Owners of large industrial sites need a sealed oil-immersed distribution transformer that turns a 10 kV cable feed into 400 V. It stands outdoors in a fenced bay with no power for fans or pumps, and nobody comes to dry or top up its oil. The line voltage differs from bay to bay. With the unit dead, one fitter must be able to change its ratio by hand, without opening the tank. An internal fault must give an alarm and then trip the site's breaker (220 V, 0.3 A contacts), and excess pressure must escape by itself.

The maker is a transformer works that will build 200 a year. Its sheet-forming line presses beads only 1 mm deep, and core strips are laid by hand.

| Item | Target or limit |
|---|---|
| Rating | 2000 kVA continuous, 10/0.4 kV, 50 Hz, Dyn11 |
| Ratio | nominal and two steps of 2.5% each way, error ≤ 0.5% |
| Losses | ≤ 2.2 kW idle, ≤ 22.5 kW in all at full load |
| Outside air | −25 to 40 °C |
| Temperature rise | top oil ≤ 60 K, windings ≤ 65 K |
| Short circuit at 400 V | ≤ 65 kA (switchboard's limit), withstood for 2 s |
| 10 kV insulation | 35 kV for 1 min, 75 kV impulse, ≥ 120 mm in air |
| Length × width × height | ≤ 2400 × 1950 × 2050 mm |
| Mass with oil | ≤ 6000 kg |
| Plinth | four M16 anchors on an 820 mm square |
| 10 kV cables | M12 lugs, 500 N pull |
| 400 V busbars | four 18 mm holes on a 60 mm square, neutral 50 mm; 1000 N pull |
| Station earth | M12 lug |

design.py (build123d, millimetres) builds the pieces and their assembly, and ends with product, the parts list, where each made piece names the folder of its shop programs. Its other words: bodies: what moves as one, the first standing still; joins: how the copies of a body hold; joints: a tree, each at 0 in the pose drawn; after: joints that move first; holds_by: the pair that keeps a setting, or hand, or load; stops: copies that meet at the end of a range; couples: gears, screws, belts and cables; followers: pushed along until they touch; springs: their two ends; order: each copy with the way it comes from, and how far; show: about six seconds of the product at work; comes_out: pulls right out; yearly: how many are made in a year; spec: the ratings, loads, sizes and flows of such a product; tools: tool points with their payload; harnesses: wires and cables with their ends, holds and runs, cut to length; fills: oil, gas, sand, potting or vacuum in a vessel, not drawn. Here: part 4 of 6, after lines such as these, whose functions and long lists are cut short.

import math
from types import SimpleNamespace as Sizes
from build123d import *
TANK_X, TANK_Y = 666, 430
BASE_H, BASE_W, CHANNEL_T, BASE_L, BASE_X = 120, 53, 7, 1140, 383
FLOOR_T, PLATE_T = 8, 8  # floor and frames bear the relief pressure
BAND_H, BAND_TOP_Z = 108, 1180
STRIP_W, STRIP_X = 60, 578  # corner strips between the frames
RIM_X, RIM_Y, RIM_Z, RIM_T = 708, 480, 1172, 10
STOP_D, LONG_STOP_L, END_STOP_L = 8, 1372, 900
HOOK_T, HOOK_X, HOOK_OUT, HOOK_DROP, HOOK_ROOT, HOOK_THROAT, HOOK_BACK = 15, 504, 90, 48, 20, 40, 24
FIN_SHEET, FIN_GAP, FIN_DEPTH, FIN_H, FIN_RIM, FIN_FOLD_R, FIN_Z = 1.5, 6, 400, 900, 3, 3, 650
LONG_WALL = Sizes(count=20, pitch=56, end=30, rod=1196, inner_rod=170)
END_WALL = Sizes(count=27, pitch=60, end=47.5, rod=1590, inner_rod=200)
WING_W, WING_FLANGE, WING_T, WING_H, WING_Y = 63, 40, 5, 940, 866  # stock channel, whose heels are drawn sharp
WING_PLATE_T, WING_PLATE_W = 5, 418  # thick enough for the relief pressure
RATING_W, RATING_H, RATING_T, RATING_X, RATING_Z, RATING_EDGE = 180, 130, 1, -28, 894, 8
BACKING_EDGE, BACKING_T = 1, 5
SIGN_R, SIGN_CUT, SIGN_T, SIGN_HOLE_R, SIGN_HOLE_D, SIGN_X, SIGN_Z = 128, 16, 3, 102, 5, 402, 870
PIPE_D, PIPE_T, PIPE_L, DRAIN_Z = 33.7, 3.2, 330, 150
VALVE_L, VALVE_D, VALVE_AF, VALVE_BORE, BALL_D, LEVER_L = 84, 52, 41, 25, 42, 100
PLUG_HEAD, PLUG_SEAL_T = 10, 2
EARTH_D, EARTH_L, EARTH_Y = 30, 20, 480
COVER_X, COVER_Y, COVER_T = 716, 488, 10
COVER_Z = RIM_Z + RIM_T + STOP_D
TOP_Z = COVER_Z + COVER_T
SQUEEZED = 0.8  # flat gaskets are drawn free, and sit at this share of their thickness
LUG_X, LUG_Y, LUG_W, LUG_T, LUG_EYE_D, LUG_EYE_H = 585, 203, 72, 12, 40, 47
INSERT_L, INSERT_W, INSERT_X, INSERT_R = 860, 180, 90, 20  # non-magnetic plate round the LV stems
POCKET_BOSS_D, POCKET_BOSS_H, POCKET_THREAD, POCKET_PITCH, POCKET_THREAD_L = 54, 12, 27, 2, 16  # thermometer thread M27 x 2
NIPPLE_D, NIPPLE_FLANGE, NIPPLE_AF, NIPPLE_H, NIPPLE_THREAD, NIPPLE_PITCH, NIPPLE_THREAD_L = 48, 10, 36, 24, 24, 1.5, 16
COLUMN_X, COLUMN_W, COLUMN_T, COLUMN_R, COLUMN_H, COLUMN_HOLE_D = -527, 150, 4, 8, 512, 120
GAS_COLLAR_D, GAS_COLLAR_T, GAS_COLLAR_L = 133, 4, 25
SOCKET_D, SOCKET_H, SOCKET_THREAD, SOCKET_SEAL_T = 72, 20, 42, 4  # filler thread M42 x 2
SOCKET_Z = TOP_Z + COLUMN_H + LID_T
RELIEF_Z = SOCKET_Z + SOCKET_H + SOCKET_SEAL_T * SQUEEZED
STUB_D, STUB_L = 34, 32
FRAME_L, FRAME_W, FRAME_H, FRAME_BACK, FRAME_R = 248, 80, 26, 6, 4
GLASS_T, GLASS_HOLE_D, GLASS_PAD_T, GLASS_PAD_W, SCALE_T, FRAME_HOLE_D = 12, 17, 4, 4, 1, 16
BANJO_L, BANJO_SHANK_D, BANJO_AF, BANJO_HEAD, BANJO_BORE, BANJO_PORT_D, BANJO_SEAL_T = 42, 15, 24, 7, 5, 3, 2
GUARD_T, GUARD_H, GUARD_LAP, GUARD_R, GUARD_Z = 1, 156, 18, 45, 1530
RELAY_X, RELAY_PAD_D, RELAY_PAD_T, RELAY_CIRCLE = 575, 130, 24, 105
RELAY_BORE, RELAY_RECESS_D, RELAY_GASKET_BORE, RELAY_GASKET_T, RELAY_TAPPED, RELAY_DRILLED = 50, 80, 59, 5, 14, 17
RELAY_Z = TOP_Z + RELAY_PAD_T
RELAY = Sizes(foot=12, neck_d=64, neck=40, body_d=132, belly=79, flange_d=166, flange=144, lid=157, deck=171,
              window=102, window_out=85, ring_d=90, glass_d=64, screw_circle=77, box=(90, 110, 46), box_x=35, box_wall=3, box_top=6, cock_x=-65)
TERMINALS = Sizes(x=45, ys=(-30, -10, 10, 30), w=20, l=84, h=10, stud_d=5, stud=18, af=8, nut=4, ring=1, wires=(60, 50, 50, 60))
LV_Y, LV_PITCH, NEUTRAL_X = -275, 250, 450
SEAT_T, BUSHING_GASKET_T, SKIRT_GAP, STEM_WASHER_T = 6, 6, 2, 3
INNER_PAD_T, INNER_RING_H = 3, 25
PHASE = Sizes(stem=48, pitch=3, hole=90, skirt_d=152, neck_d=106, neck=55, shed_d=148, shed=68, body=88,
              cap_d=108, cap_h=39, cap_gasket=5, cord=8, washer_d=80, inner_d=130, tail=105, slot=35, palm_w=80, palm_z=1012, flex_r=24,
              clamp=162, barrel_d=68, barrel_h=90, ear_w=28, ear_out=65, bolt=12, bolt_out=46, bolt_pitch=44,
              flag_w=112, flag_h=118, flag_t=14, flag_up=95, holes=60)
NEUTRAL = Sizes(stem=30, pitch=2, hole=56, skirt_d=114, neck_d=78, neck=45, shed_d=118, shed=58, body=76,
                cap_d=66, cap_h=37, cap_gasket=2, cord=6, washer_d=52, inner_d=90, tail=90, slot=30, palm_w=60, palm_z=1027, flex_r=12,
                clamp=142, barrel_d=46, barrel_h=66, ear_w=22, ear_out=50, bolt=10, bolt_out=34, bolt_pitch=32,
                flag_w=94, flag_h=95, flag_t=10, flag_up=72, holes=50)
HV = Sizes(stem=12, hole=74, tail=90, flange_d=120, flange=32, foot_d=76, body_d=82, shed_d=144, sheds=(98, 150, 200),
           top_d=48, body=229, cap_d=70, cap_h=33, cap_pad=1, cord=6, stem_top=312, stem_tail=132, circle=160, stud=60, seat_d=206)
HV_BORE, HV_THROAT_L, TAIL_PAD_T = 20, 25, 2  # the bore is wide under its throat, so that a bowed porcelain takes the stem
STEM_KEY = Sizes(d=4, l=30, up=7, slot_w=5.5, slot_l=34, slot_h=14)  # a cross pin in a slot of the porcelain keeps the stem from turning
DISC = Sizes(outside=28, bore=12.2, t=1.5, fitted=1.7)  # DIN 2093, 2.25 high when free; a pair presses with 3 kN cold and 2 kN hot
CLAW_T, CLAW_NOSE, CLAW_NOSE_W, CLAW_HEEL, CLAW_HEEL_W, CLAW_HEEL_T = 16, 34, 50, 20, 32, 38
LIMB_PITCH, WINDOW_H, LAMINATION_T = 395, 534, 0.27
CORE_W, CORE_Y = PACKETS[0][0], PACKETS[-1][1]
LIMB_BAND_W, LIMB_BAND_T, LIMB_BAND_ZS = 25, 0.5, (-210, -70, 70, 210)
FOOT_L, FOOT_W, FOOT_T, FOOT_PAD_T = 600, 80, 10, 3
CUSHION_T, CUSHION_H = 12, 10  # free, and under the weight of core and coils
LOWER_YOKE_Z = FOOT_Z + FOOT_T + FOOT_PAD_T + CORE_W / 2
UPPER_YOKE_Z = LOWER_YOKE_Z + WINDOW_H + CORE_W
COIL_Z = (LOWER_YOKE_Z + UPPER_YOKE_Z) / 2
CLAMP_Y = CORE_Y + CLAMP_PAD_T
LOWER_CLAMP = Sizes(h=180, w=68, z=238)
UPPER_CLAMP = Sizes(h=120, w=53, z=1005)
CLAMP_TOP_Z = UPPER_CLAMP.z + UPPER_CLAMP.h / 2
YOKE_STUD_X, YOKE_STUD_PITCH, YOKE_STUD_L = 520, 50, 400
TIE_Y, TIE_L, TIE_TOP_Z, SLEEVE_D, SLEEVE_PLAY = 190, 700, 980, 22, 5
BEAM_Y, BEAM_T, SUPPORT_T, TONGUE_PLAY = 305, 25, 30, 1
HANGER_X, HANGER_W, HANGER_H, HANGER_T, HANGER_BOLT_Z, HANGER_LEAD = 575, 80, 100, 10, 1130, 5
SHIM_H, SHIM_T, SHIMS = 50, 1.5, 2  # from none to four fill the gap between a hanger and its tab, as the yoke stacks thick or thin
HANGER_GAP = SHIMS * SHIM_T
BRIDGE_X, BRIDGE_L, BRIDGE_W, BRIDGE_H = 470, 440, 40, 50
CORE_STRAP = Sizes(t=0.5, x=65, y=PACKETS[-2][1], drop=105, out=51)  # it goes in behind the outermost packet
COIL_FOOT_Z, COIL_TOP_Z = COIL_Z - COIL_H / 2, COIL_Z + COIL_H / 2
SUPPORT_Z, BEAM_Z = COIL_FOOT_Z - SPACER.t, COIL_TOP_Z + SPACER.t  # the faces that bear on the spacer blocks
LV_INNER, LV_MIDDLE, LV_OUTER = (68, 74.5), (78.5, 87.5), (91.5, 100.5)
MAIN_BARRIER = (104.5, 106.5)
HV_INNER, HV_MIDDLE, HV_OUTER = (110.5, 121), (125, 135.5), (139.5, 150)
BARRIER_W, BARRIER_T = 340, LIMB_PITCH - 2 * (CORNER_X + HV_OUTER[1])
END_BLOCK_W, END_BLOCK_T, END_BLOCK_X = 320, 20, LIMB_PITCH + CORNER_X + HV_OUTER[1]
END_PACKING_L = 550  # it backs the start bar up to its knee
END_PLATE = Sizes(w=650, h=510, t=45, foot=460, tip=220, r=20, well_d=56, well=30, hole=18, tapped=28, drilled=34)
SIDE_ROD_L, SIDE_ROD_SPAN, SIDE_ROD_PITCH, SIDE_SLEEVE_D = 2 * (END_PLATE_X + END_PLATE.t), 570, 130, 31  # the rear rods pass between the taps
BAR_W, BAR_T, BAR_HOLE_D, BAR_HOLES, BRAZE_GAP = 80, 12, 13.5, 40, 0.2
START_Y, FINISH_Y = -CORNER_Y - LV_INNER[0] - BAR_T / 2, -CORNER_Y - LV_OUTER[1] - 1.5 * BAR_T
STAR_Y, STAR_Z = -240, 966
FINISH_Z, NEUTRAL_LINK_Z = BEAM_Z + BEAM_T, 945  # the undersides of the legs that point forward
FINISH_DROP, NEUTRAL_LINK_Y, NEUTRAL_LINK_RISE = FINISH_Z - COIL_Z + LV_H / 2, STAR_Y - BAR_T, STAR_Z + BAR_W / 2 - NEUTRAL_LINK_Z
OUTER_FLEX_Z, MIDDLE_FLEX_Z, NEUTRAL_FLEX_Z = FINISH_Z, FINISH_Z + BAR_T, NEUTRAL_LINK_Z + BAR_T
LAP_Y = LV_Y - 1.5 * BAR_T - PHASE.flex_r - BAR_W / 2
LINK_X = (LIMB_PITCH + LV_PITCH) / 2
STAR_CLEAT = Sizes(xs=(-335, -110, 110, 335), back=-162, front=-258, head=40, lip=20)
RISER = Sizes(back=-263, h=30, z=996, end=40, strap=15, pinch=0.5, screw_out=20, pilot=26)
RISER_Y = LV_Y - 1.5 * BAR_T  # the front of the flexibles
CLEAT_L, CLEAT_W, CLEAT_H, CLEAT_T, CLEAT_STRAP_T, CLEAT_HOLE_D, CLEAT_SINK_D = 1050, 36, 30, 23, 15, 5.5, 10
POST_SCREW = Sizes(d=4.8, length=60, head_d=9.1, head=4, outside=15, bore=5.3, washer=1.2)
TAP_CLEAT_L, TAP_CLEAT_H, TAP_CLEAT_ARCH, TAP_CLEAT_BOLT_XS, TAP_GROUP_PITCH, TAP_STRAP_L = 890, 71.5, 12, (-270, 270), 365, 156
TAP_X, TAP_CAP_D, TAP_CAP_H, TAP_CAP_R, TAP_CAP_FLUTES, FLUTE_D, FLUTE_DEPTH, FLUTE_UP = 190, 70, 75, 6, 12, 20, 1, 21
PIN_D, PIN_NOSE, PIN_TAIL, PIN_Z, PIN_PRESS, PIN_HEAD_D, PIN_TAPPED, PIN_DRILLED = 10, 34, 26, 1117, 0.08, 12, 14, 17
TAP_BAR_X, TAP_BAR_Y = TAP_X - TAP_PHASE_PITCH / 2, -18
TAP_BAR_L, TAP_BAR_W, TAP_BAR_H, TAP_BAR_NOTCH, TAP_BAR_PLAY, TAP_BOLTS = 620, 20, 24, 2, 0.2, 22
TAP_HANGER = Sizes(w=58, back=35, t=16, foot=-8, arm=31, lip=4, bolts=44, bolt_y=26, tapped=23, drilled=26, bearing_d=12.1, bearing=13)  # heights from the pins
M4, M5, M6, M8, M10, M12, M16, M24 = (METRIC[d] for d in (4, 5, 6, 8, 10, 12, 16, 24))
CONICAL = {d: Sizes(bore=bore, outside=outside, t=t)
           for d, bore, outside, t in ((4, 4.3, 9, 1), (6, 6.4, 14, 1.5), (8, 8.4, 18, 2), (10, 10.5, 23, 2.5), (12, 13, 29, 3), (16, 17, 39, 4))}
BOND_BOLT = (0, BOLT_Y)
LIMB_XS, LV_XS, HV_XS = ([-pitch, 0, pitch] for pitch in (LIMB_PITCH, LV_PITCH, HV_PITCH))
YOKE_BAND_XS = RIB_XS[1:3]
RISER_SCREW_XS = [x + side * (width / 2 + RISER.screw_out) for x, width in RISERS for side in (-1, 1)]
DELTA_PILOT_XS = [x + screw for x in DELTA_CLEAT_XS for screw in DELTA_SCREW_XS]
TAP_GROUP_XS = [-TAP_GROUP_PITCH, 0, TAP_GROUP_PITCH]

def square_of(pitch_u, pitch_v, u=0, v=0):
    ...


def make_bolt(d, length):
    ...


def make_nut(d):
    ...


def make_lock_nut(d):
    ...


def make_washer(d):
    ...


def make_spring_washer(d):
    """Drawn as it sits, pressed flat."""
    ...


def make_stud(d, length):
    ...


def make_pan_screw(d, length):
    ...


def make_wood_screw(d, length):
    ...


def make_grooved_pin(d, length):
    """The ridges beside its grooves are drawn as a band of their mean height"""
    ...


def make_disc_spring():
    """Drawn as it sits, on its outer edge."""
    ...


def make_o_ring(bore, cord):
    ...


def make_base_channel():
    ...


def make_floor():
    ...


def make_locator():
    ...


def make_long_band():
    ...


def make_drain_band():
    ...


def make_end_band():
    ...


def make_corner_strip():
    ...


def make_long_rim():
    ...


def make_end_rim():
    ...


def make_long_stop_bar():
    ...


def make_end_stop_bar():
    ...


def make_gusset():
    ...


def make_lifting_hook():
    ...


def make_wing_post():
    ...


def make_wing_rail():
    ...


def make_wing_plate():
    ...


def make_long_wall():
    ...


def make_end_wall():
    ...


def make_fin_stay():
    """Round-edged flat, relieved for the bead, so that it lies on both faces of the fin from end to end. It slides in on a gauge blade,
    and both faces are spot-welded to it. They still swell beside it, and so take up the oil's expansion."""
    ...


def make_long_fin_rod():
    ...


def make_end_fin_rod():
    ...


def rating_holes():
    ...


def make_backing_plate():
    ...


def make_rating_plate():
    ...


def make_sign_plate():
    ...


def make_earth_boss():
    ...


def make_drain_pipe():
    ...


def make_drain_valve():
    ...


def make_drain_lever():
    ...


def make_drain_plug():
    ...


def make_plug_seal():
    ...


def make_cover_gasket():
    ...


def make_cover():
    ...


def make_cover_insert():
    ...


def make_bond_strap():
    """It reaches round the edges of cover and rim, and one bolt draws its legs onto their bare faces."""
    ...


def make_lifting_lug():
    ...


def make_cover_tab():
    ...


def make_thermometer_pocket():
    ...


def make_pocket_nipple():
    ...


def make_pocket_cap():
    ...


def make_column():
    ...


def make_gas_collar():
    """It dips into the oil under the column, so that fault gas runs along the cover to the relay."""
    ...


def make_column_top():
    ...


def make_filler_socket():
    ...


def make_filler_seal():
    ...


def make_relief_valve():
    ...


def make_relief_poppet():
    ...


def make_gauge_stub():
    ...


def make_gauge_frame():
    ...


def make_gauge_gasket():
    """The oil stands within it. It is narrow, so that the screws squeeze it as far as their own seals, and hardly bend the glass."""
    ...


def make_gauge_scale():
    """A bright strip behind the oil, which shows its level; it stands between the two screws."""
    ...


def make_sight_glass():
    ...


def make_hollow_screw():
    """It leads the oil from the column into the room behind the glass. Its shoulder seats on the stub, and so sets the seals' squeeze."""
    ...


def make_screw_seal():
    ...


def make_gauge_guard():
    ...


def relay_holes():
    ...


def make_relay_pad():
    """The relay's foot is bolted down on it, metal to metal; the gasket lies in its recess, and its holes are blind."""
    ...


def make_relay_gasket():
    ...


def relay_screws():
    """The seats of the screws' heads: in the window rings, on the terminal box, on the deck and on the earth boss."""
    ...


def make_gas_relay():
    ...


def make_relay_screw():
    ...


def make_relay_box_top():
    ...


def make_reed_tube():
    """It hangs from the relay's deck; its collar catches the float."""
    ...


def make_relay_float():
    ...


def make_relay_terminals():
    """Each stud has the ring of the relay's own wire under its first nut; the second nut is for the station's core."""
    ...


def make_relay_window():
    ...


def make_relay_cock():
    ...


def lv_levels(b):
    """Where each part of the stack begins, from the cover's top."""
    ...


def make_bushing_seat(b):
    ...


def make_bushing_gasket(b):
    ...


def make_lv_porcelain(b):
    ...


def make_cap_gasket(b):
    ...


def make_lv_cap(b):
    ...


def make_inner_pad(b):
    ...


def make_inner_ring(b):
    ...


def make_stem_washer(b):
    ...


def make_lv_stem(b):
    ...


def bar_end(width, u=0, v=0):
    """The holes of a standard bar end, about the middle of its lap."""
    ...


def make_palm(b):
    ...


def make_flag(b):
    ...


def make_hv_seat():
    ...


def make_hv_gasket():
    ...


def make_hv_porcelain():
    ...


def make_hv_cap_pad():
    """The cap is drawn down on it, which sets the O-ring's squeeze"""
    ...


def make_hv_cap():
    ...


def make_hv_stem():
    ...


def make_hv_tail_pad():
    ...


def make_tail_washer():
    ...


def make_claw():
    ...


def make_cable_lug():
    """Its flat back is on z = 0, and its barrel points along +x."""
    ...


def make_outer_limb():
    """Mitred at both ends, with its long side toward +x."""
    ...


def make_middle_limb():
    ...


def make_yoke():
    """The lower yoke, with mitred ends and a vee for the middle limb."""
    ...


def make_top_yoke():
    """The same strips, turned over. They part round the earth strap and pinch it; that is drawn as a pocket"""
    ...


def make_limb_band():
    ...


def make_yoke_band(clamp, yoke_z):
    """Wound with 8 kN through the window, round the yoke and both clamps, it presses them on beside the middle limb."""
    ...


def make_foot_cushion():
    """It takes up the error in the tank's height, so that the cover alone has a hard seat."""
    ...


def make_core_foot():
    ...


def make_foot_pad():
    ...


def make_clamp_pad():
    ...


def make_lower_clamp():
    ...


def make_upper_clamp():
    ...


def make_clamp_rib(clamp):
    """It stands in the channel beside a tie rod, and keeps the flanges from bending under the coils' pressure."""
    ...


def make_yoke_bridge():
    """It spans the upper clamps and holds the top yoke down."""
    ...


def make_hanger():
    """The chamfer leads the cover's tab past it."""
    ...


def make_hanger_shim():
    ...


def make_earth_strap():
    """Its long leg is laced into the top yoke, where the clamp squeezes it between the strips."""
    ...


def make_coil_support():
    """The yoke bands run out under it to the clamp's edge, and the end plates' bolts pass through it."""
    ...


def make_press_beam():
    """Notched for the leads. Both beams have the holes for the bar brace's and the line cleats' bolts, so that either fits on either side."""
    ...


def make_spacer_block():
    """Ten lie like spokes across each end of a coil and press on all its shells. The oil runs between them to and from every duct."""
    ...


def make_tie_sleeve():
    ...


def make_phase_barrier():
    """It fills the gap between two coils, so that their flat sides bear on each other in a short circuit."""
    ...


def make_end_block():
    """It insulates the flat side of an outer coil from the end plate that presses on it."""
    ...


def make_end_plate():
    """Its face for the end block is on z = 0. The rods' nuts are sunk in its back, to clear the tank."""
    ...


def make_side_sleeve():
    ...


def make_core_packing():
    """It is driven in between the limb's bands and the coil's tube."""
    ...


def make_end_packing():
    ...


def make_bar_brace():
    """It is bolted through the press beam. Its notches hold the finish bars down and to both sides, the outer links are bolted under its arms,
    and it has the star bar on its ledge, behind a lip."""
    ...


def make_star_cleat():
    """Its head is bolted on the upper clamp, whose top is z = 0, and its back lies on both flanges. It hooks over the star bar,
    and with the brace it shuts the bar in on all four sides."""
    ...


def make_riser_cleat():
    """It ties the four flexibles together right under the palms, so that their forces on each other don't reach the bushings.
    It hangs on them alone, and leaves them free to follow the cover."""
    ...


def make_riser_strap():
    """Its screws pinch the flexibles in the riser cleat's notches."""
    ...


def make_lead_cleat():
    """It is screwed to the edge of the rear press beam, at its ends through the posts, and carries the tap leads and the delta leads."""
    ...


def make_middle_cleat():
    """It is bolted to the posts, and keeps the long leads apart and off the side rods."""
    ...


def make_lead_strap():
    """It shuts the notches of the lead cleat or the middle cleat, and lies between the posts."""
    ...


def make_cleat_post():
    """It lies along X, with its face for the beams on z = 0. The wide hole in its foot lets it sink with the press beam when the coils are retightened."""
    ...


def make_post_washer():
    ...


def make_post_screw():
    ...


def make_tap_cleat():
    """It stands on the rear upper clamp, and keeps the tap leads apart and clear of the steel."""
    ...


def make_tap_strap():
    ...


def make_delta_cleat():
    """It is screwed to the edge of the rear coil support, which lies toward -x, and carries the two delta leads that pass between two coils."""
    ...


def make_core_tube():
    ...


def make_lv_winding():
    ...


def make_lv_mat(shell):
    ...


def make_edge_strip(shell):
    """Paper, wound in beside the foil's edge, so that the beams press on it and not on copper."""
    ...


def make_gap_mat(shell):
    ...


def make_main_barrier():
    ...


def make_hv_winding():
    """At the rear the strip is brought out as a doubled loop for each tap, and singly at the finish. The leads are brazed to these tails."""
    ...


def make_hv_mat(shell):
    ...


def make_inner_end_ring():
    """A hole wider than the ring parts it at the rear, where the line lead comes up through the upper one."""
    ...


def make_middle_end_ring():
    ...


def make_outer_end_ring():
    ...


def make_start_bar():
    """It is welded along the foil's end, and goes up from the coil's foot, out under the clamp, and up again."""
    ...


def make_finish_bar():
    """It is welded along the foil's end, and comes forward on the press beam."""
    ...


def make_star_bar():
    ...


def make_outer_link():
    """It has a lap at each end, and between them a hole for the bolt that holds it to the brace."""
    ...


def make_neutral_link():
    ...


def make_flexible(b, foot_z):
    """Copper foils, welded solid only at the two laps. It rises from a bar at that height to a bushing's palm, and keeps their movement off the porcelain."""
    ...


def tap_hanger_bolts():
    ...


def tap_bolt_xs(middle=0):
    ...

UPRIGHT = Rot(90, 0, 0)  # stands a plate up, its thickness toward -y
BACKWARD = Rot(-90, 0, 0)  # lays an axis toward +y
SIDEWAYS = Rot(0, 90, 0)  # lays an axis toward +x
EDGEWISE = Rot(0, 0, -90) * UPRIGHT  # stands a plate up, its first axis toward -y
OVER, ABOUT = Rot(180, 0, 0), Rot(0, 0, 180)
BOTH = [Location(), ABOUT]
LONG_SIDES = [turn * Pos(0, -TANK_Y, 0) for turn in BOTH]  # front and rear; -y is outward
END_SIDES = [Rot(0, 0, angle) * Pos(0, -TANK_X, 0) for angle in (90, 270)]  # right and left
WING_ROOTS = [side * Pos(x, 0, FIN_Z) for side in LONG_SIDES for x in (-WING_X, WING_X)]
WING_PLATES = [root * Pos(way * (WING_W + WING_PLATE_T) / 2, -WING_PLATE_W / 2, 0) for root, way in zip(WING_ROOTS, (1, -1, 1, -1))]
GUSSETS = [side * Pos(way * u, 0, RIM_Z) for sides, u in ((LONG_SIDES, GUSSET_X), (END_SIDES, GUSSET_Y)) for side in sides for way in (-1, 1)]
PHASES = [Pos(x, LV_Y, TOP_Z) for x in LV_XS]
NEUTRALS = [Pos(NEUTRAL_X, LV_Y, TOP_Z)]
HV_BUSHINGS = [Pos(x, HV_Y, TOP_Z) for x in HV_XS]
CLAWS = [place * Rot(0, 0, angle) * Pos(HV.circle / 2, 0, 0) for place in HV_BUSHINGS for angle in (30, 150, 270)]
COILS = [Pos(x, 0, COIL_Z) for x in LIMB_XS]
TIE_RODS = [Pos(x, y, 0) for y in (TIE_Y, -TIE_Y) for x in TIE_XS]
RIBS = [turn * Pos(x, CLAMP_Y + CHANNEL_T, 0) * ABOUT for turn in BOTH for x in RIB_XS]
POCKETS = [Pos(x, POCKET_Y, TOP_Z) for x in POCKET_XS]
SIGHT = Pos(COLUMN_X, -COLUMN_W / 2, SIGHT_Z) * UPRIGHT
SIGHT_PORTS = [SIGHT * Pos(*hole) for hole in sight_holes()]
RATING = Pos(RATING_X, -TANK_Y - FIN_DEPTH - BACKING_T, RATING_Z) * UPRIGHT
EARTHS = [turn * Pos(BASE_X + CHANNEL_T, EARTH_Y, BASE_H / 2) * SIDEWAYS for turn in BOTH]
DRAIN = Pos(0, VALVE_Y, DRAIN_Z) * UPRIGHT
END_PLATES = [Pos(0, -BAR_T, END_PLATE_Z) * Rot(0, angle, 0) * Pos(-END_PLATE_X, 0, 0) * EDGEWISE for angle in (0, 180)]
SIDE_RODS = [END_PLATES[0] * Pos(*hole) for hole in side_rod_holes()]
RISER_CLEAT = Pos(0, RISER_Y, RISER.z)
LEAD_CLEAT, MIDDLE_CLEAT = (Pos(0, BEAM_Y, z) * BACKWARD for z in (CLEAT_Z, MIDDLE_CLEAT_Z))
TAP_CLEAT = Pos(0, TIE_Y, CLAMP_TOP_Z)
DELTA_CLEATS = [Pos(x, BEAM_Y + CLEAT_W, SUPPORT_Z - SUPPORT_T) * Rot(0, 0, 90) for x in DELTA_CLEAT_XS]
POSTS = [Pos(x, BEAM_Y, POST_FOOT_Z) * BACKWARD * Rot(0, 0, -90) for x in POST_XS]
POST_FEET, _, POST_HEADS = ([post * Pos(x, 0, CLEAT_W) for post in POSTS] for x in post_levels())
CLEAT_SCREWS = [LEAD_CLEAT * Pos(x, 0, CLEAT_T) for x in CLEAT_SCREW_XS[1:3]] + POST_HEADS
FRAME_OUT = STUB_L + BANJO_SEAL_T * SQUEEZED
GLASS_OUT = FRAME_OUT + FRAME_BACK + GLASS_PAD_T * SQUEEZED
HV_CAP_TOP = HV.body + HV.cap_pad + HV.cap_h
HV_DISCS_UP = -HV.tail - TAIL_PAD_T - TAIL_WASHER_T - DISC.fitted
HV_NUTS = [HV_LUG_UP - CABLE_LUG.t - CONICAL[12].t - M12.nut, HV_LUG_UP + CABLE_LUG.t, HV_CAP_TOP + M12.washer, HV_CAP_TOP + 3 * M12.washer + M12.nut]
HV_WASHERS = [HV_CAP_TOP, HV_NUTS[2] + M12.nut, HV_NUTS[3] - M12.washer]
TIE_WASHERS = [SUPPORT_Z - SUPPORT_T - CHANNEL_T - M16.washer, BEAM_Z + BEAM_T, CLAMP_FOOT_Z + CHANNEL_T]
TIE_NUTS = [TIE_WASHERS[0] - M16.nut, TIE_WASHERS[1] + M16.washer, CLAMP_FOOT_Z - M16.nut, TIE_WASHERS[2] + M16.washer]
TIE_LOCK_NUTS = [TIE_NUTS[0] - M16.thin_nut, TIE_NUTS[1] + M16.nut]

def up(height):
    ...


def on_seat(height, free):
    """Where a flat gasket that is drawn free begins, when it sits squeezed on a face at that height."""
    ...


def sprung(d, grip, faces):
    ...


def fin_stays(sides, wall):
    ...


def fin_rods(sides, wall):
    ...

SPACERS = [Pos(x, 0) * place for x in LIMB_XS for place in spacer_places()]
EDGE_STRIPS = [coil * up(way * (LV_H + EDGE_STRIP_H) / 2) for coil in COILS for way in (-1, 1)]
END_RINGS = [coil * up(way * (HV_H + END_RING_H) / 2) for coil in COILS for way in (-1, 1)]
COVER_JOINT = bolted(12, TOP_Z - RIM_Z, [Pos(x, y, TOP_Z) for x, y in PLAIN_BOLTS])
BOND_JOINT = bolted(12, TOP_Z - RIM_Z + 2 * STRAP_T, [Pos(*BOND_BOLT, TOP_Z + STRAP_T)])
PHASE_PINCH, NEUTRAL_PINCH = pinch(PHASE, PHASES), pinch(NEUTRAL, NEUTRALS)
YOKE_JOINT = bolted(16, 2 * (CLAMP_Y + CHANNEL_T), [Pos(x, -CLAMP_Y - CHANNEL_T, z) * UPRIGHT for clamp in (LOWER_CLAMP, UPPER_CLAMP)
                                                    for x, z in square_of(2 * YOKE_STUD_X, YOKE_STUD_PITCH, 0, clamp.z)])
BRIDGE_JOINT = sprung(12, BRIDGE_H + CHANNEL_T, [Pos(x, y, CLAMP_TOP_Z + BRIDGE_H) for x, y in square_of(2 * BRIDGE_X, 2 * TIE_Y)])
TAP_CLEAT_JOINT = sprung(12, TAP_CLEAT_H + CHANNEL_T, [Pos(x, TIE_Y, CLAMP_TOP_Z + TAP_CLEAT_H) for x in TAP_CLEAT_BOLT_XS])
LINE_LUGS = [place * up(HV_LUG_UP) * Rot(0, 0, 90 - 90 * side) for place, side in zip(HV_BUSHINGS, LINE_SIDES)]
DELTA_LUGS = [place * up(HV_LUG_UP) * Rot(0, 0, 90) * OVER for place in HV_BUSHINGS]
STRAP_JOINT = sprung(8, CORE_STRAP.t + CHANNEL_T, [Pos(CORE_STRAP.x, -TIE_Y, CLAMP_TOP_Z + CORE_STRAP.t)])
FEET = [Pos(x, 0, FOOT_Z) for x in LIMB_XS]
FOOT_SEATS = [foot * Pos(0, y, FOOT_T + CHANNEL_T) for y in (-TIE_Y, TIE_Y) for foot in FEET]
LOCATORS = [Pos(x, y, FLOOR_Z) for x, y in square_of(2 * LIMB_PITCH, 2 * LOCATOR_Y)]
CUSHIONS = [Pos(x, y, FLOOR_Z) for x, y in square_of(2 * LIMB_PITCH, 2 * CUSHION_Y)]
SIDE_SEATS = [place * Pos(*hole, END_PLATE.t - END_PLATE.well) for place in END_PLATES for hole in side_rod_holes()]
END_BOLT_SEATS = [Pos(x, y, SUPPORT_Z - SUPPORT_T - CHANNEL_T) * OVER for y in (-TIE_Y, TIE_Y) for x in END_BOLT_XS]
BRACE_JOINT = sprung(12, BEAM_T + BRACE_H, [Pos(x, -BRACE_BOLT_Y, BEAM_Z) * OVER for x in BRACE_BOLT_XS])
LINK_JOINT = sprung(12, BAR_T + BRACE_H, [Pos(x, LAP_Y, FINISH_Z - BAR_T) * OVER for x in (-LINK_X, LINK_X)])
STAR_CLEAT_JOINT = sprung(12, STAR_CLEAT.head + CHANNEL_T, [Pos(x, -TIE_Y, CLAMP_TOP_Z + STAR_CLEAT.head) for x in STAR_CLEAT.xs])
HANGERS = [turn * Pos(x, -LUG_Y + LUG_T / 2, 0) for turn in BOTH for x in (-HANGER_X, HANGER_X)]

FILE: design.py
HANGER_JOINT = sprung(16, LUG_T + HANGER_GAP + HANGER_T, [place * Pos(0, -LUG_T, HANGER_BOLT_Z) * UPRIGHT for place in HANGERS])
# The laps that lie flat, with the height of their underside, and the upright ones at the palms
FLAT_LAPS = [*[(BAR_W, side * x, FINISH_Z - BAR_T) for x in (LIMB_PITCH, LV_PITCH) for side in (-1, 1)],
             (BAR_W, 0, FINISH_Z), (NEUTRAL.palm_w, NEUTRAL_X, NEUTRAL_LINK_Z)]
PALM_LAPS = [(b.palm_w, x, b.palm_z + BAR_W / 2) for b, xs in ((PHASE, LV_XS), (NEUTRAL, [NEUTRAL_X])) for x in xs]
BAR_JOINT = sprung(12, 2 * BAR_T, [Pos(u, v, z) * OVER for width, x, z in FLAT_LAPS for u, v in bar_end(width, x, LAP_Y)])
PALM_JOINT = sprung(12, 2 * BAR_T, [Pos(u, RISER_Y, v) * UPRIGHT for width, x, z in PALM_LAPS for u, v in bar_end(width, x, z)])
TAP_BAR_SEATS = [Pos(x, TAP_BAR_Y - TAP_BAR_W / 2, PIN_Z) * UPRIGHT for x in tap_bolt_xs(TAP_X)]
TAP_HANGER_SEATS = [Pos(TAP_X + x, y, PIN_Z + TAP_HANGER.foot) * OVER for x, y in tap_hanger_bolts()]


def at(places, piece, offset=Location()):
    return [place * offset * piece for place in places]


if __name__ == "__main__":
    phase, neutral = lv_levels(PHASE), lv_levels(NEUTRAL)
    long_band, claw = make_long_band(), make_claw()
    lower_band, upper_band = Pos(0, PLATE_T, BASE_H + BAND_H / 2) * UPRIGHT * ABOUT, Pos(0, PLATE_T, BAND_TOP_Z - BAND_H / 2) * UPRIGHT
    assembly = Compound(children=[
        # Tank
        up(BASE_H) * make_floor(),  # Floor-1
        *at(BOTH, make_base_channel(), Pos(BASE_X, 0, BASE_H / 2)),  # Base channel
        *at(LOCATORS, make_locator()),  # Locator
        *at(CUSHIONS, make_foot_cushion(), up((CUSHION_H - CUSHION_T) / 2)),  # Foot cushion
        LONG_SIDES[0] * lower_band * long_band,  # Long band-1
        LONG_SIDES[1] * lower_band * make_drain_band(),  # Drain band-1
        *at(LONG_SIDES, long_band, upper_band),  # Long band
        *at([side * band for band in (lower_band, upper_band) for side in END_SIDES], make_end_band()),  # End band
        *at([side * Pos(x, PLATE_T, FIN_Z) for side in LONG_SIDES for x in (-STRIP_X, STRIP_X)], make_corner_strip(), UPRIGHT),  # Corner strip
        *at(WING_ROOTS, make_wing_post(), Pos(0, TANK_Y - WING_Y, 0)),  # Wing post
        *at([root * Rot(0, angle, 0) for angle in (0, 180) for root in WING_ROOTS], make_wing_rail(), up(-WING_H / 2) * UPRIGHT),  # Wing rail
        *at(WING_PLATES, make_wing_plate(), EDGEWISE * up(-WING_PLATE_T / 2)),  # Wing plate
        *at(LONG_SIDES, make_long_wall(), up(FIN_Z) * ABOUT),  # Long wall
        *at(END_SIDES, make_end_wall(), up(FIN_Z) * ABOUT),  # End wall
        *at(fin_stays(LONG_SIDES, LONG_WALL) + fin_stays(END_SIDES, END_WALL), make_fin_stay()),  # Fin stay
        *at(fin_rods(LONG_SIDES, LONG_WALL), make_long_fin_rod()),  # Long fin rod
        *at(fin_rods(END_SIDES, END_WALL), make_end_fin_rod()),  # End fin rod
        *at(LONG_SIDES, make_long_rim(), Pos(0, (TANK_Y - RIM_Y) / 2, RIM_Z)),  # Long rim
        *at(END_SIDES, make_end_rim(), Pos(0, (TANK_X - RIM_X) / 2, RIM_Z)),  # End rim
        *at(LONG_SIDES, make_long_stop_bar(), Pos(0, TANK_Y - RIM_Y + STOP_D / 2, COVER_Z - STOP_D / 2) * SIDEWAYS),  # Long stop bar
        *at(END_SIDES, make_end_stop_bar(), Pos(0, TANK_X - RIM_X + STOP_D / 2, COVER_Z - STOP_D / 2) * SIDEWAYS),  # End stop bar
        *at(GUSSETS, make_gusset(), EDGEWISE),  # Gusset
        *at([side * Pos(x, 0, RIM_Z) for side in LONG_SIDES for x in (-HOOK_X, HOOK_X)], make_lifting_hook(), EDGEWISE),  # Lifting hook
        Pos(SIGN_X, -TANK_Y - FIN_DEPTH, SIGN_Z) * UPRIGHT * make_sign_plate(),  # Sign plate-1
        RATING * up(-BACKING_T) * make_backing_plate(),  # Backing plate-1
        RATING * make_rating_plate(),  # Rating plate-1
        *at([RATING * Pos(*hole, RATING_T) for hole in rating_holes()], make_pan_screw(5, 6)),  # Plate screw
        *at(EARTHS, make_earth_boss()),  # Earth boss
        *at([place * up(EARTH_L + k * M12.washer) for place in EARTHS for k in range(2)], make_washer(12)),  # Earth washer
        *at(EARTHS, make_bolt(12, 20), up(EARTH_L + 2 * M12.washer)),  # Earth bolt
        Pos(0, TANK_Y - PLATE_T, DRAIN_Z) * BACKWARD * make_drain_pipe(),  # Drain pipe-1
        DRAIN * make_drain_valve(),  # Drain valve-1
        DRAIN * make_drain_lever(),  # Drain lever-1
        DRAIN * OVER * on_seat(VALVE_L / 2, PLUG_SEAL_T) * make_plug_seal(),  # Plug seal-1
        DRAIN * OVER * up(VALVE_L / 2 + PLUG_SEAL_T * SQUEEZED) * make_drain_plug(),  # Drain plug-1
        # Cover
        on_seat(RIM_Z + RIM_T, STOP_D / SQUEEZED) * make_cover_gasket(),  # Cover gasket-1
        up(COVER_Z) * make_cover(),  # Cover-1
        Pos(INSERT_X, LV_Y, COVER_Z) * make_cover_insert(),  # Cover insert-1
        *at(COVER_JOINT.bolts, make_bolt(12, 50)),  # Cover bolt
        *at(COVER_JOINT.washers, make_washer(12)),  # Cover washer
        *at(COVER_JOINT.nuts, make_nut(12)),  # Cover nut
        Pos(*BOND_BOLT, TOP_Z) * make_bond_strap(),  # Bond strap-1
        *at(BOND_JOINT.bolts, make_bolt(12, 50)),  # Bond bolt
        *at(BOND_JOINT.washers, make_washer(12)),  # Bond washer
        *at(BOND_JOINT.nuts, make_nut(12)),  # Bond nut
        *at([Pos(x, y + LUG_T / 2, TOP_Z) for x, y in square_of(2 * LUG_X, 2 * LUG_Y)], make_lifting_lug(), UPRIGHT),  # Lifting lug
        *at(HANGERS, make_cover_tab(), up(COVER_Z - HANGER_H / 2) * UPRIGHT),  # Cover tab
        *at(POCKETS, make_thermometer_pocket()),  # Thermometer pocket
        *at(POCKETS, make_pocket_nipple(), up(POCKET_BOSS_H)),  # Pocket nipple
        *at(POCKETS, make_pocket_cap(), up(POCKET_BOSS_H + NIPPLE_H)),  # Pocket cap
        # Oil level column and relief valve
        Pos(COLUMN_X, 0, TOP_Z) * make_column(),  # Column-1
        Pos(COLUMN_X, 0, TOP_Z + COLUMN_H) * make_column_top(),  # Column top-1
        Pos(COLUMN_X, 0, COVER_Z - GAS_COLLAR_L) * make_gas_collar(),  # Gas collar-1
        Pos(COLUMN_X, 0, SOCKET_Z) * make_filler_socket(),  # Filler socket-1
        Pos(COLUMN_X, 0, SOCKET_Z) * on_seat(SOCKET_H, SOCKET_SEAL_T) * make_filler_seal(),  # Filler seal-1
        Pos(COLUMN_X, 0, RELIEF_Z) * make_relief_valve(),  # Relief valve-1
        Pos(COLUMN_X, 0, RELIEF_Z) * make_relief_poppet(),  # Relief poppet-1
        *at(SIGHT_PORTS, make_gauge_stub()),  # Gauge stub
        SIGHT * up(FRAME_OUT) * make_gauge_frame(),  # Gauge frame-1
        SIGHT * on_seat(FRAME_OUT + FRAME_BACK, GLASS_PAD_T) * make_gauge_gasket(),  # Gauge gasket-1
        SIGHT * up(FRAME_OUT + FRAME_BACK) * make_gauge_scale(),  # Gauge scale-1
        SIGHT * up(GLASS_OUT) * make_sight_glass(),  # Sight glass-1
        *at([port * on_seat(out, BANJO_SEAL_T) for out in (STUB_L, GLASS_OUT + GLASS_T) for port in SIGHT_PORTS], make_screw_seal()),  # Screw seal
        *at(SIGHT_PORTS, make_hollow_screw(), up(GLASS_OUT + GLASS_T + BANJO_SEAL_T * SQUEEZED)),  # Hollow screw
        Pos(COLUMN_X, -COLUMN_W / 2, GUARD_Z) * make_gauge_guard(),  # Gauge guard-1
        # Gas relay
        Pos(RELAY_X, 0, TOP_Z) * make_relay_pad(),  # Relay pad-1
        Pos(RELAY_X, 0, TOP_Z) * on_seat(RELAY_PAD_T - RELAY_GASKET_T * SQUEEZED, RELAY_GASKET_T) * make_relay_gasket(),  # Relay gasket-1
        Pos(RELAY_X, 0, RELAY_Z) * make_gas_relay(),  # Gas relay-1
        *at([Pos(RELAY_X, 0, RELAY_Z + RELAY.window) * turn for turn in BOTH], make_relay_window(), UPRIGHT * up(RELAY.window_out - 4)),  # Relay window
        Pos(RELAY_X, 0, RELAY_Z + RELAY.deck + RELAY.box[2]) * make_relay_box_top(),  # Relay box top-1
        *at([Pos(RELAY_X, 0, RELAY_Z) * seat for seat in relay_screws()], make_relay_screw()),  # Relay screw
        Pos(RELAY_X, 0, RELAY_Z) * make_reed_tube(),  # Reed tube-1
        Pos(RELAY_X, 0, RELAY_Z + RELAY.lid) * make_relay_float(),  # Relay float-1
        Pos(RELAY_X + TERMINALS.x, 0, RELAY_Z + RELAY.deck) * make_relay_terminals(),  # Relay terminals-1
        Pos(RELAY_X + RELAY.cock_x, 0, RELAY_Z + RELAY.deck + 10) * make_relay_cock(),  # Relay cock-1
        *at([Pos(RELAY_X + x, y, RELAY_Z + RELAY.foot) for x, y in relay_holes()], make_washer(8)),  # Relay washer
        *at([Pos(RELAY_X + x, y, RELAY_Z + RELAY.foot + M8.washer) for x, y in relay_holes()], make_bolt(8, 25)),  # Relay bolt
        # LV phase bushings
        *at(PHASES, make_bushing_seat(PHASE)),  # Phase seat
        *at(PHASES, make_bushing_gasket(PHASE), on_seat(SEAT_T, BUSHING_GASKET_T)),  # Phase gasket
        *at(PHASES, make_lv_porcelain(PHASE)),  # Phase porcelain
        *at(PHASES, make_cap_gasket(PHASE), on_seat(PHASE.body, PHASE.cap_gasket)),  # Phase cap gasket
        *at(PHASES, make_o_ring(PHASE.stem, PHASE.cord), up(PHASE.body + 0.42 * PHASE.cord)),  # Phase stem seal
        *at(PHASES, make_lv_cap(PHASE), up(phase.cap)),  # Phase cap
        *at(PHASES, make_inner_pad(PHASE), up(-COVER_T - INNER_PAD_T)),  # Phase inner pad
        *at(PHASES, make_inner_ring(PHASE), up(phase.inner)),  # Phase inner ring
        *at(PHASES, make_lv_stem(PHASE)),  # Phase stem
        *at([place * up(z) for z in (phase.inner_washer, phase.washer) for place in PHASES], make_stem_washer(PHASE)),  # Phase stem washer
        *at(PHASES, make_nut(PHASE.stem), up(phase.inner_nut)),  # Phase collar nut
        *at(PHASES, make_nut(PHASE.stem), up(phase.nut)),  # Phase stem nut
        *at(PHASES, make_palm(PHASE), up(PHASE.palm_z - TOP_Z) * UPRIGHT),  # Phase palm
        *at(PHASES, make_flag(PHASE), up(PHASE.clamp)),  # Phase flag
        *at(PHASE_PINCH.bolts, make_bolt(12, 50)),  # Phase pinch bolt
        *at(PHASE_PINCH.washers, make_washer(12)),  # Phase pinch washer
        *at(PHASE_PINCH.nuts, make_nut(12)),  # Phase pinch nut
        # Neutral bushing
        *at(NEUTRALS, make_bushing_seat(NEUTRAL)),  # Neutral seat
        *at(NEUTRALS, make_bushing_gasket(NEUTRAL), on_seat(SEAT_T, BUSHING_GASKET_T)),  # Neutral gasket
        *at(NEUTRALS, make_lv_porcelain(NEUTRAL)),  # Neutral porcelain
        *at(NEUTRALS, make_cap_gasket(NEUTRAL), on_seat(NEUTRAL.body, NEUTRAL.cap_gasket)),  # Neutral cap gasket
        *at(NEUTRALS, make_o_ring(NEUTRAL.stem, NEUTRAL.cord), up(NEUTRAL.body + 0.42 * NEUTRAL.cord)),  # Neutral stem seal
        *at(NEUTRALS, make_lv_cap(NEUTRAL), up(neutral.cap)),  # Neutral cap
        *at(NEUTRALS, make_inner_pad(NEUTRAL), up(-COVER_T - INNER_PAD_T)),  # Neutral inner pad
        *at(NEUTRALS, make_inner_ring(NEUTRAL), up(neutral.inner)),  # Neutral inner ring
        *at(NEUTRALS, make_lv_stem(NEUTRAL)),  # Neutral stem
        *at([place * up(z) for z in (neutral.inner_washer, neutral.washer) for place in NEUTRALS], make_stem_washer(NEUTRAL)),  # Neutral stem washer
        *at(NEUTRALS, make_nut(NEUTRAL.stem), up(neutral.inner_nut)),  # Neutral collar nut
        *at(NEUTRALS, make_nut(NEUTRAL.stem), up(neutral.nut)),  # Neutral stem nut
        *at(NEUTRALS, make_palm(NEUTRAL), up(NEUTRAL.palm_z - TOP_Z) * UPRIGHT),  # Neutral palm
        *at(NEUTRALS, make_flag(NEUTRAL), up(NEUTRAL.clamp)),  # Neutral flag
        *at(NEUTRAL_PINCH.bolts, make_bolt(10, 40)),  # Neutral pinch bolt
        *at(NEUTRAL_PINCH.washers, make_washer(10)),  # Neutral pinch washer
        *at(NEUTRAL_PINCH.nuts, make_nut(10)),  # Neutral pinch nut
        # HV bushings
        *at(HV_BUSHINGS, make_hv_seat()),  # HV seat
        *at(HV_BUSHINGS, make_hv_gasket(), on_seat(SEAT_T, BUSHING_GASKET_T)),  # HV gasket
        *at(HV_BUSHINGS, make_hv_porcelain()),  # HV porcelain
        *at(HV_BUSHINGS, make_o_ring(HV.stem, HV.cord), up(HV.body + 0.42 * HV.cord)),  # HV stem seal
        *at(HV_BUSHINGS, make_hv_cap_pad(), up(HV.body)),  # HV cap pad
        *at(HV_BUSHINGS, make_hv_cap(), up(HV_CAP_TOP - HV.cap_h)),  # HV cap

        *at(HV_BUSHINGS, make_hv_stem()),  # HV stem
        *at(HV_BUSHINGS, make_grooved_pin(STEM_KEY.d, STEM_KEY.l), Pos(-STEM_KEY.l / 2, 0, STEM_KEY.up - HV.tail) * SIDEWAYS),  # Stem pin
        *at(HV_BUSHINGS, make_hv_tail_pad(), up(-HV.tail - TAIL_PAD_T)),  # HV tail pad
        *at(HV_BUSHINGS, make_tail_washer(), up(HV_DISCS_UP + DISC.fitted)),  # Tail washer
        *at([place * up(HV_DISCS_UP) * turn for turn in (Location(), OVER) for place in HV_BUSHINGS], make_disc_spring()),  # Disc spring
        *at([place * up(z) for z in HV_WASHERS for place in HV_BUSHINGS], make_washer(12)),  # HV washer
        *at([place * up(z) for z in HV_NUTS for place in HV_BUSHINGS], make_nut(12)),  # HV nut
        *at(LINE_LUGS + DELTA_LUGS, make_cable_lug()),  # Cable lug
        *at(HV_BUSHINGS, make_spring_washer(12), up(HV_NUTS[0] + M12.nut)),  # Lug washer
        *at(CLAWS, make_stud(10, HV.stud), up(SEAT_T + HV.stud)),  # Claw stud
        *at(CLAWS[:3], claw, up(SEAT_T)),  # Claw C
        *at(CLAWS[3:6], claw, up(SEAT_T)),  # Claw B
        *at(CLAWS[6:], claw, up(SEAT_T)),  # Claw A
        *at(CLAWS, make_washer(10), up(HV.flange + CLAW_T)),  # Claw washer
        *at(CLAWS, make_nut(10), up(HV.flange + CLAW_T + M10.washer)),  # Claw nut
        # Core and clamps
        up(LOWER_YOKE_Z) * make_yoke(),  # Yoke-1
        up(UPPER_YOKE_Z) * make_top_yoke(),  # Top yoke-1
        *at(BOTH, make_outer_limb(), COILS[2]),  # Outer limb
        COILS[1] * make_middle_limb(),  # Middle limb-1
        *at([coil * up(z) for coil in COILS for z in LIMB_BAND_ZS], make_limb_band()),  # Limb band
        *at(FEET, make_core_foot()),  # Core foot
        *at(FEET, make_foot_pad(), up(FOOT_T)),  # Foot pad
        *at([turn * Pos(0, CLAMP_Y, z) for z in (LOWER_YOKE_Z, UPPER_YOKE_Z) for turn in BOTH], make_clamp_pad(), UPRIGHT),  # Clamp pad
        *at(BOTH, make_lower_clamp(), Pos(0, CLAMP_Y, LOWER_CLAMP.z) * Rot(0, 0, 90)),  # Lower clamp
        *at(BOTH, make_upper_clamp(), Pos(0, CLAMP_Y, UPPER_CLAMP.z) * Rot(0, 0, 90)),  # Upper clamp
        *at(RIBS, make_clamp_rib(LOWER_CLAMP), up(LOWER_CLAMP.z) * EDGEWISE),  # Lower rib
        *at(RIBS, make_clamp_rib(UPPER_CLAMP), up(UPPER_CLAMP.z) * EDGEWISE),  # Upper rib
        *at(FOOT_SEATS, make_spring_washer(10)),  # Foot washer
        *at(FOOT_SEATS, make_bolt(10, 20), up(CONICAL[10].t)),  # Foot bolt
        *at(YOKE_JOINT.faces, make_stud(16, YOKE_STUD_L), up(YOKE_STUD_L / 2 - CLAMP_Y - CHANNEL_T)),  # Yoke stud
        *at(YOKE_JOINT.washers, make_washer(16)),  # Yoke washer
        *at(YOKE_JOINT.bolts + YOKE_JOINT.nuts, make_nut(16)),  # Yoke nut
        *at([nut * up(M16.nut) for nut in YOKE_JOINT.bolts] + [nut * up(-M16.thin_nut) for nut in YOKE_JOINT.nuts], make_lock_nut(16)),  # Yoke lock nut
        *at([Pos(x, 0, LOWER_YOKE_Z) for x in YOKE_BAND_XS], make_yoke_band(LOWER_CLAMP, LOWER_YOKE_Z), EDGEWISE),  # Lower yoke band
        *at([Pos(x, 0, UPPER_YOKE_Z) for x in YOKE_BAND_XS], make_yoke_band(UPPER_CLAMP, UPPER_YOKE_Z), EDGEWISE),  # Upper yoke band
        *at(TIE_RODS, make_stud(16, TIE_L), up(TIE_TOP_Z)),  # Tie rod
        *at(TIE_RODS, make_tie_sleeve(), up(SUPPORT_Z)),  # Tie sleeve
        *at([place * up(z) for z in TIE_WASHERS for place in TIE_RODS], make_washer(16)),  # Tie washer
        *at([place * up(z) for z in TIE_NUTS for place in TIE_RODS], make_nut(16)),  # Tie nut
        *at([place * up(z) for z in TIE_LOCK_NUTS for place in TIE_RODS], make_lock_nut(16)),  # Tie lock nut
        *at(BOTH, make_coil_support(), up(SUPPORT_Z) * ABOUT * OVER),  # Coil support
        *at(BOTH, make_press_beam(), up(BEAM_Z)),  # Press beam
        *at([up(z) * place for z in (SUPPORT_Z, COIL_TOP_Z) for place in SPACERS], make_spacer_block()),  # Spacer block
        *at(BOTH, make_phase_barrier(), Pos((LIMB_PITCH + BARRIER_T) / 2, 0, COIL_Z) * EDGEWISE),  # Phase barrier
        *at([Pos(0, -BAR_T, COIL_Z) * turn for turn in BOTH], make_end_block(), Pos(-END_BLOCK_X, 0, 0) * EDGEWISE),  # End block
        *at(END_PLATES, make_end_plate()),  # End plate
        *at(END_BOLT_SEATS, make_spring_washer(12)),  # End plate washer
        *at(END_BOLT_SEATS, make_bolt(12, 60), up(CONICAL[12].t)),  # End plate bolt
        *at(SIDE_RODS, make_stud(24, SIDE_ROD_L), up(END_PLATE.t)),  # Side rod
        *at(SIDE_RODS, make_side_sleeve(), OVER),  # Side sleeve
        *at(SIDE_SEATS, make_washer(24)),  # Side washer
        *at(SIDE_SEATS, make_nut(24), up(M24.washer)),  # Side nut
        *at([coil * turn for coil in COILS for turn in BOTH], make_core_packing(), Pos(-CORE_W / 2 - LIMB_BAND_T, 0, 0) * EDGEWISE),  # Core packing
        *at([Pos(x, 0, COIL_FOOT_Z) * turn * Pos(0, -CORE_Y - LIMB_BAND_T, END_PACKING_L / 2) for x in LIMB_XS for turn in BOTH], make_end_packing(), UPRIGHT),  # End packing
        *at(BOTH, make_yoke_bridge(), Pos(BRIDGE_X, 0, CLAMP_TOP_Z)),  # Yoke bridge
        *at(BRIDGE_JOINT.bolts, make_bolt(12, 80)),  # Bridge bolt
        *at(BRIDGE_JOINT.washers, make_spring_washer(12)),  # Bridge washer
        *at(BRIDGE_JOINT.nuts, make_nut(12)),  # Bridge nut
        *at(HANGERS, make_hanger(), Pos(0, HANGER_GAP + HANGER_T, CLAMP_TOP_Z) * UPRIGHT),  # Hanger
        *at([place * Pos(0, (k + 1) * SHIM_T, HANGER_BOLT_Z) for k in range(SHIMS) for place in HANGERS], make_hanger_shim(), UPRIGHT),  # Hanger shim
        *at(HANGER_JOINT.bolts, make_bolt(16, 55)),  # Hanger bolt
        *at(HANGER_JOINT.washers, make_spring_washer(16)),  # Hanger washer
        *at(HANGER_JOINT.nuts, make_nut(16)),  # Hanger nut
        Pos(CORE_STRAP.x, -CORE_STRAP.y, CLAMP_TOP_Z) * ABOUT * make_earth_strap(),  # Earth strap-1
        *at(STRAP_JOINT.bolts, make_bolt(8, 25)),  # Strap bolt
        *at(STRAP_JOINT.washers, make_spring_washer(8)),  # Strap washer
        *at(STRAP_JOINT.nuts, make_nut(8)),  # Strap nut
        # Coils
        *at(COILS, make_core_tube()),  # Core tube
        *at(COILS, make_lv_winding()),  # LV winding
        *at(COILS, make_lv_mat(LV_INNER)),  # Inner LV mat
        *at(COILS, make_lv_mat(LV_MIDDLE)),  # Outer LV mat
        *at(EDGE_STRIPS, make_edge_strip(LV_INNER)),  # Inner edge strip
        *at(EDGE_STRIPS, make_edge_strip(LV_MIDDLE)),  # Middle edge strip
        *at(EDGE_STRIPS, make_edge_strip(LV_OUTER)),  # Outer edge strip
        *at(COILS, make_gap_mat(LV_OUTER)),  # Inner gap mat
        *at(COILS, make_main_barrier()),  # Main barrier
        *at(COILS, make_gap_mat(MAIN_BARRIER)),  # Outer gap mat
        *at(COILS, make_hv_winding()),  # HV winding
        *at(COILS, make_hv_mat(HV_INNER)),  # Inner HV mat
        *at(COILS, make_hv_mat(HV_MIDDLE)),  # Outer HV mat
        *at(END_RINGS, make_inner_end_ring()),  # Inner end ring
        *at(END_RINGS, make_middle_end_ring()),  # Middle end ring
        *at(END_RINGS, make_outer_end_ring()),  # Outer end ring
        # LV bars
        *at(COILS, make_start_bar(), Pos(0, START_Y, 0)),  # Start bar
        *at([Pos(x, FINISH_Y, FINISH_Z) for x in LIMB_XS], make_finish_bar()),  # Finish bar
        Pos(0, STAR_Y, STAR_Z) * UPRIGHT * make_star_bar(),  # Star bar-1
        *at([Pos(side * LINK_X, LAP_Y, FINISH_Z - BAR_T) for side in (-1, 1)], make_outer_link()),  # Outer link
        Pos(NEUTRAL_X, NEUTRAL_LINK_Y, NEUTRAL_LINK_Z) * make_neutral_link(),  # Neutral link-1
        *at([Pos(x, LV_Y - BAR_T, OUTER_FLEX_Z) for x in LV_XS[::2]], make_flexible(PHASE, OUTER_FLEX_Z)),  # Outer flexible
        Pos(0, LV_Y - BAR_T, MIDDLE_FLEX_Z) * make_flexible(PHASE, MIDDLE_FLEX_Z),  # Middle flexible-1
        Pos(NEUTRAL_X, LV_Y - BAR_T, NEUTRAL_FLEX_Z) * make_flexible(NEUTRAL, NEUTRAL_FLEX_Z),  # Neutral flexible-1
        *at(BAR_JOINT.bolts, make_bolt(12, 45)),  # Bar bolt
        *at(BAR_JOINT.washers, make_spring_washer(12)),  # Bar washer
        *at(BAR_JOINT.nuts, make_nut(12)),  # Bar nut
        *at(PALM_JOINT.bolts, make_bolt(12, 45)),  # Palm bolt
        *at(PALM_JOINT.washers, make_spring_washer(12)),  # Palm washer
        *at(PALM_JOINT.nuts, make_nut(12)),  # Palm nut
        up(FINISH_Z) * make_bar_brace(),  # Bar brace-1
        *at(BRACE_JOINT.bolts, make_bolt(12, 90)),  # Brace bolt
        *at(BRACE_JOINT.washers, make_spring_washer(12)),  # Brace washer
        *at(BRACE_JOINT.nuts, make_nut(12)),  # Brace nut
        *at(LINK_JOINT.bolts, make_bolt(12, 80)),  # Link bolt
        *at(LINK_JOINT.washers, make_spring_washer(12)),  # Link washer
        *at(LINK_JOINT.nuts, make_nut(12)),  # Link nut
        *at([Pos(x, 0, CLAMP_TOP_Z) for x in STAR_CLEAT.xs], make_star_cleat()),  # Star cleat
        *at(STAR_CLEAT_JOINT.bolts, make_bolt(12, 70)),  # Star cleat bolt
        *at(STAR_CLEAT_JOINT.washers, make_spring_washer(12)),  # Star cleat washer
        *at(STAR_CLEAT_JOINT.nuts, make_nut(12)),  # Star cleat nut
        RISER_CLEAT * make_riser_cleat(),  # Riser cleat-1
        RISER_CLEAT * make_riser_strap(),  # Riser strap-1
        *at([RISER_CLEAT * Pos(x, -RISER.strap, 0) for x in RISER_SCREW_XS], make_wood_screw(5, 40), UPRIGHT),  # Riser screw
        # Cleats of the HV leads
        LEAD_CLEAT * make_lead_cleat(),  # Lead cleat-1
        MIDDLE_CLEAT * make_middle_cleat(),  # Middle cleat-1
        *at(POSTS, make_cleat_post()),  # Cleat post
        *at(CLEAT_SCREWS, make_wood_screw(5, 60)),  # Cleat screw
        *at(POST_FEET, make_post_washer()),  # Post washer
        *at(POST_FEET, make_post_screw(), up(POST_SCREW.washer)),  # Post screw
        *at(DELTA_CLEATS, make_delta_cleat()),  # Delta cleat
        *at([Pos(x, BEAM_Y + 2 * CLEAT_W, SUPPORT_Z - SUPPORT_T / 2) for x in DELTA_PILOT_XS], make_wood_screw(5, 100), BACKWARD),  # Delta screw
        TAP_CLEAT * make_tap_cleat(),  # Tap cleat-1
        *at(TAP_CLEAT_JOINT.bolts, make_bolt(12, 100)),  # Tap cleat bolt
        *at(TAP_CLEAT_JOINT.washers, make_spring_washer(12)),  # Tap cleat washer
        *at(TAP_CLEAT_JOINT.nuts, make_nut(12)),  # Tap cleat nut
        *at([LEAD_CLEAT, MIDDLE_CLEAT], make_lead_strap(), up(CLEAT_T)),  # Lead strap
        *at([TAP_CLEAT * Pos(x, 0, TAP_CLEAT_H) for x in TAP_GROUP_XS], make_tap_strap()),  # Tap strap
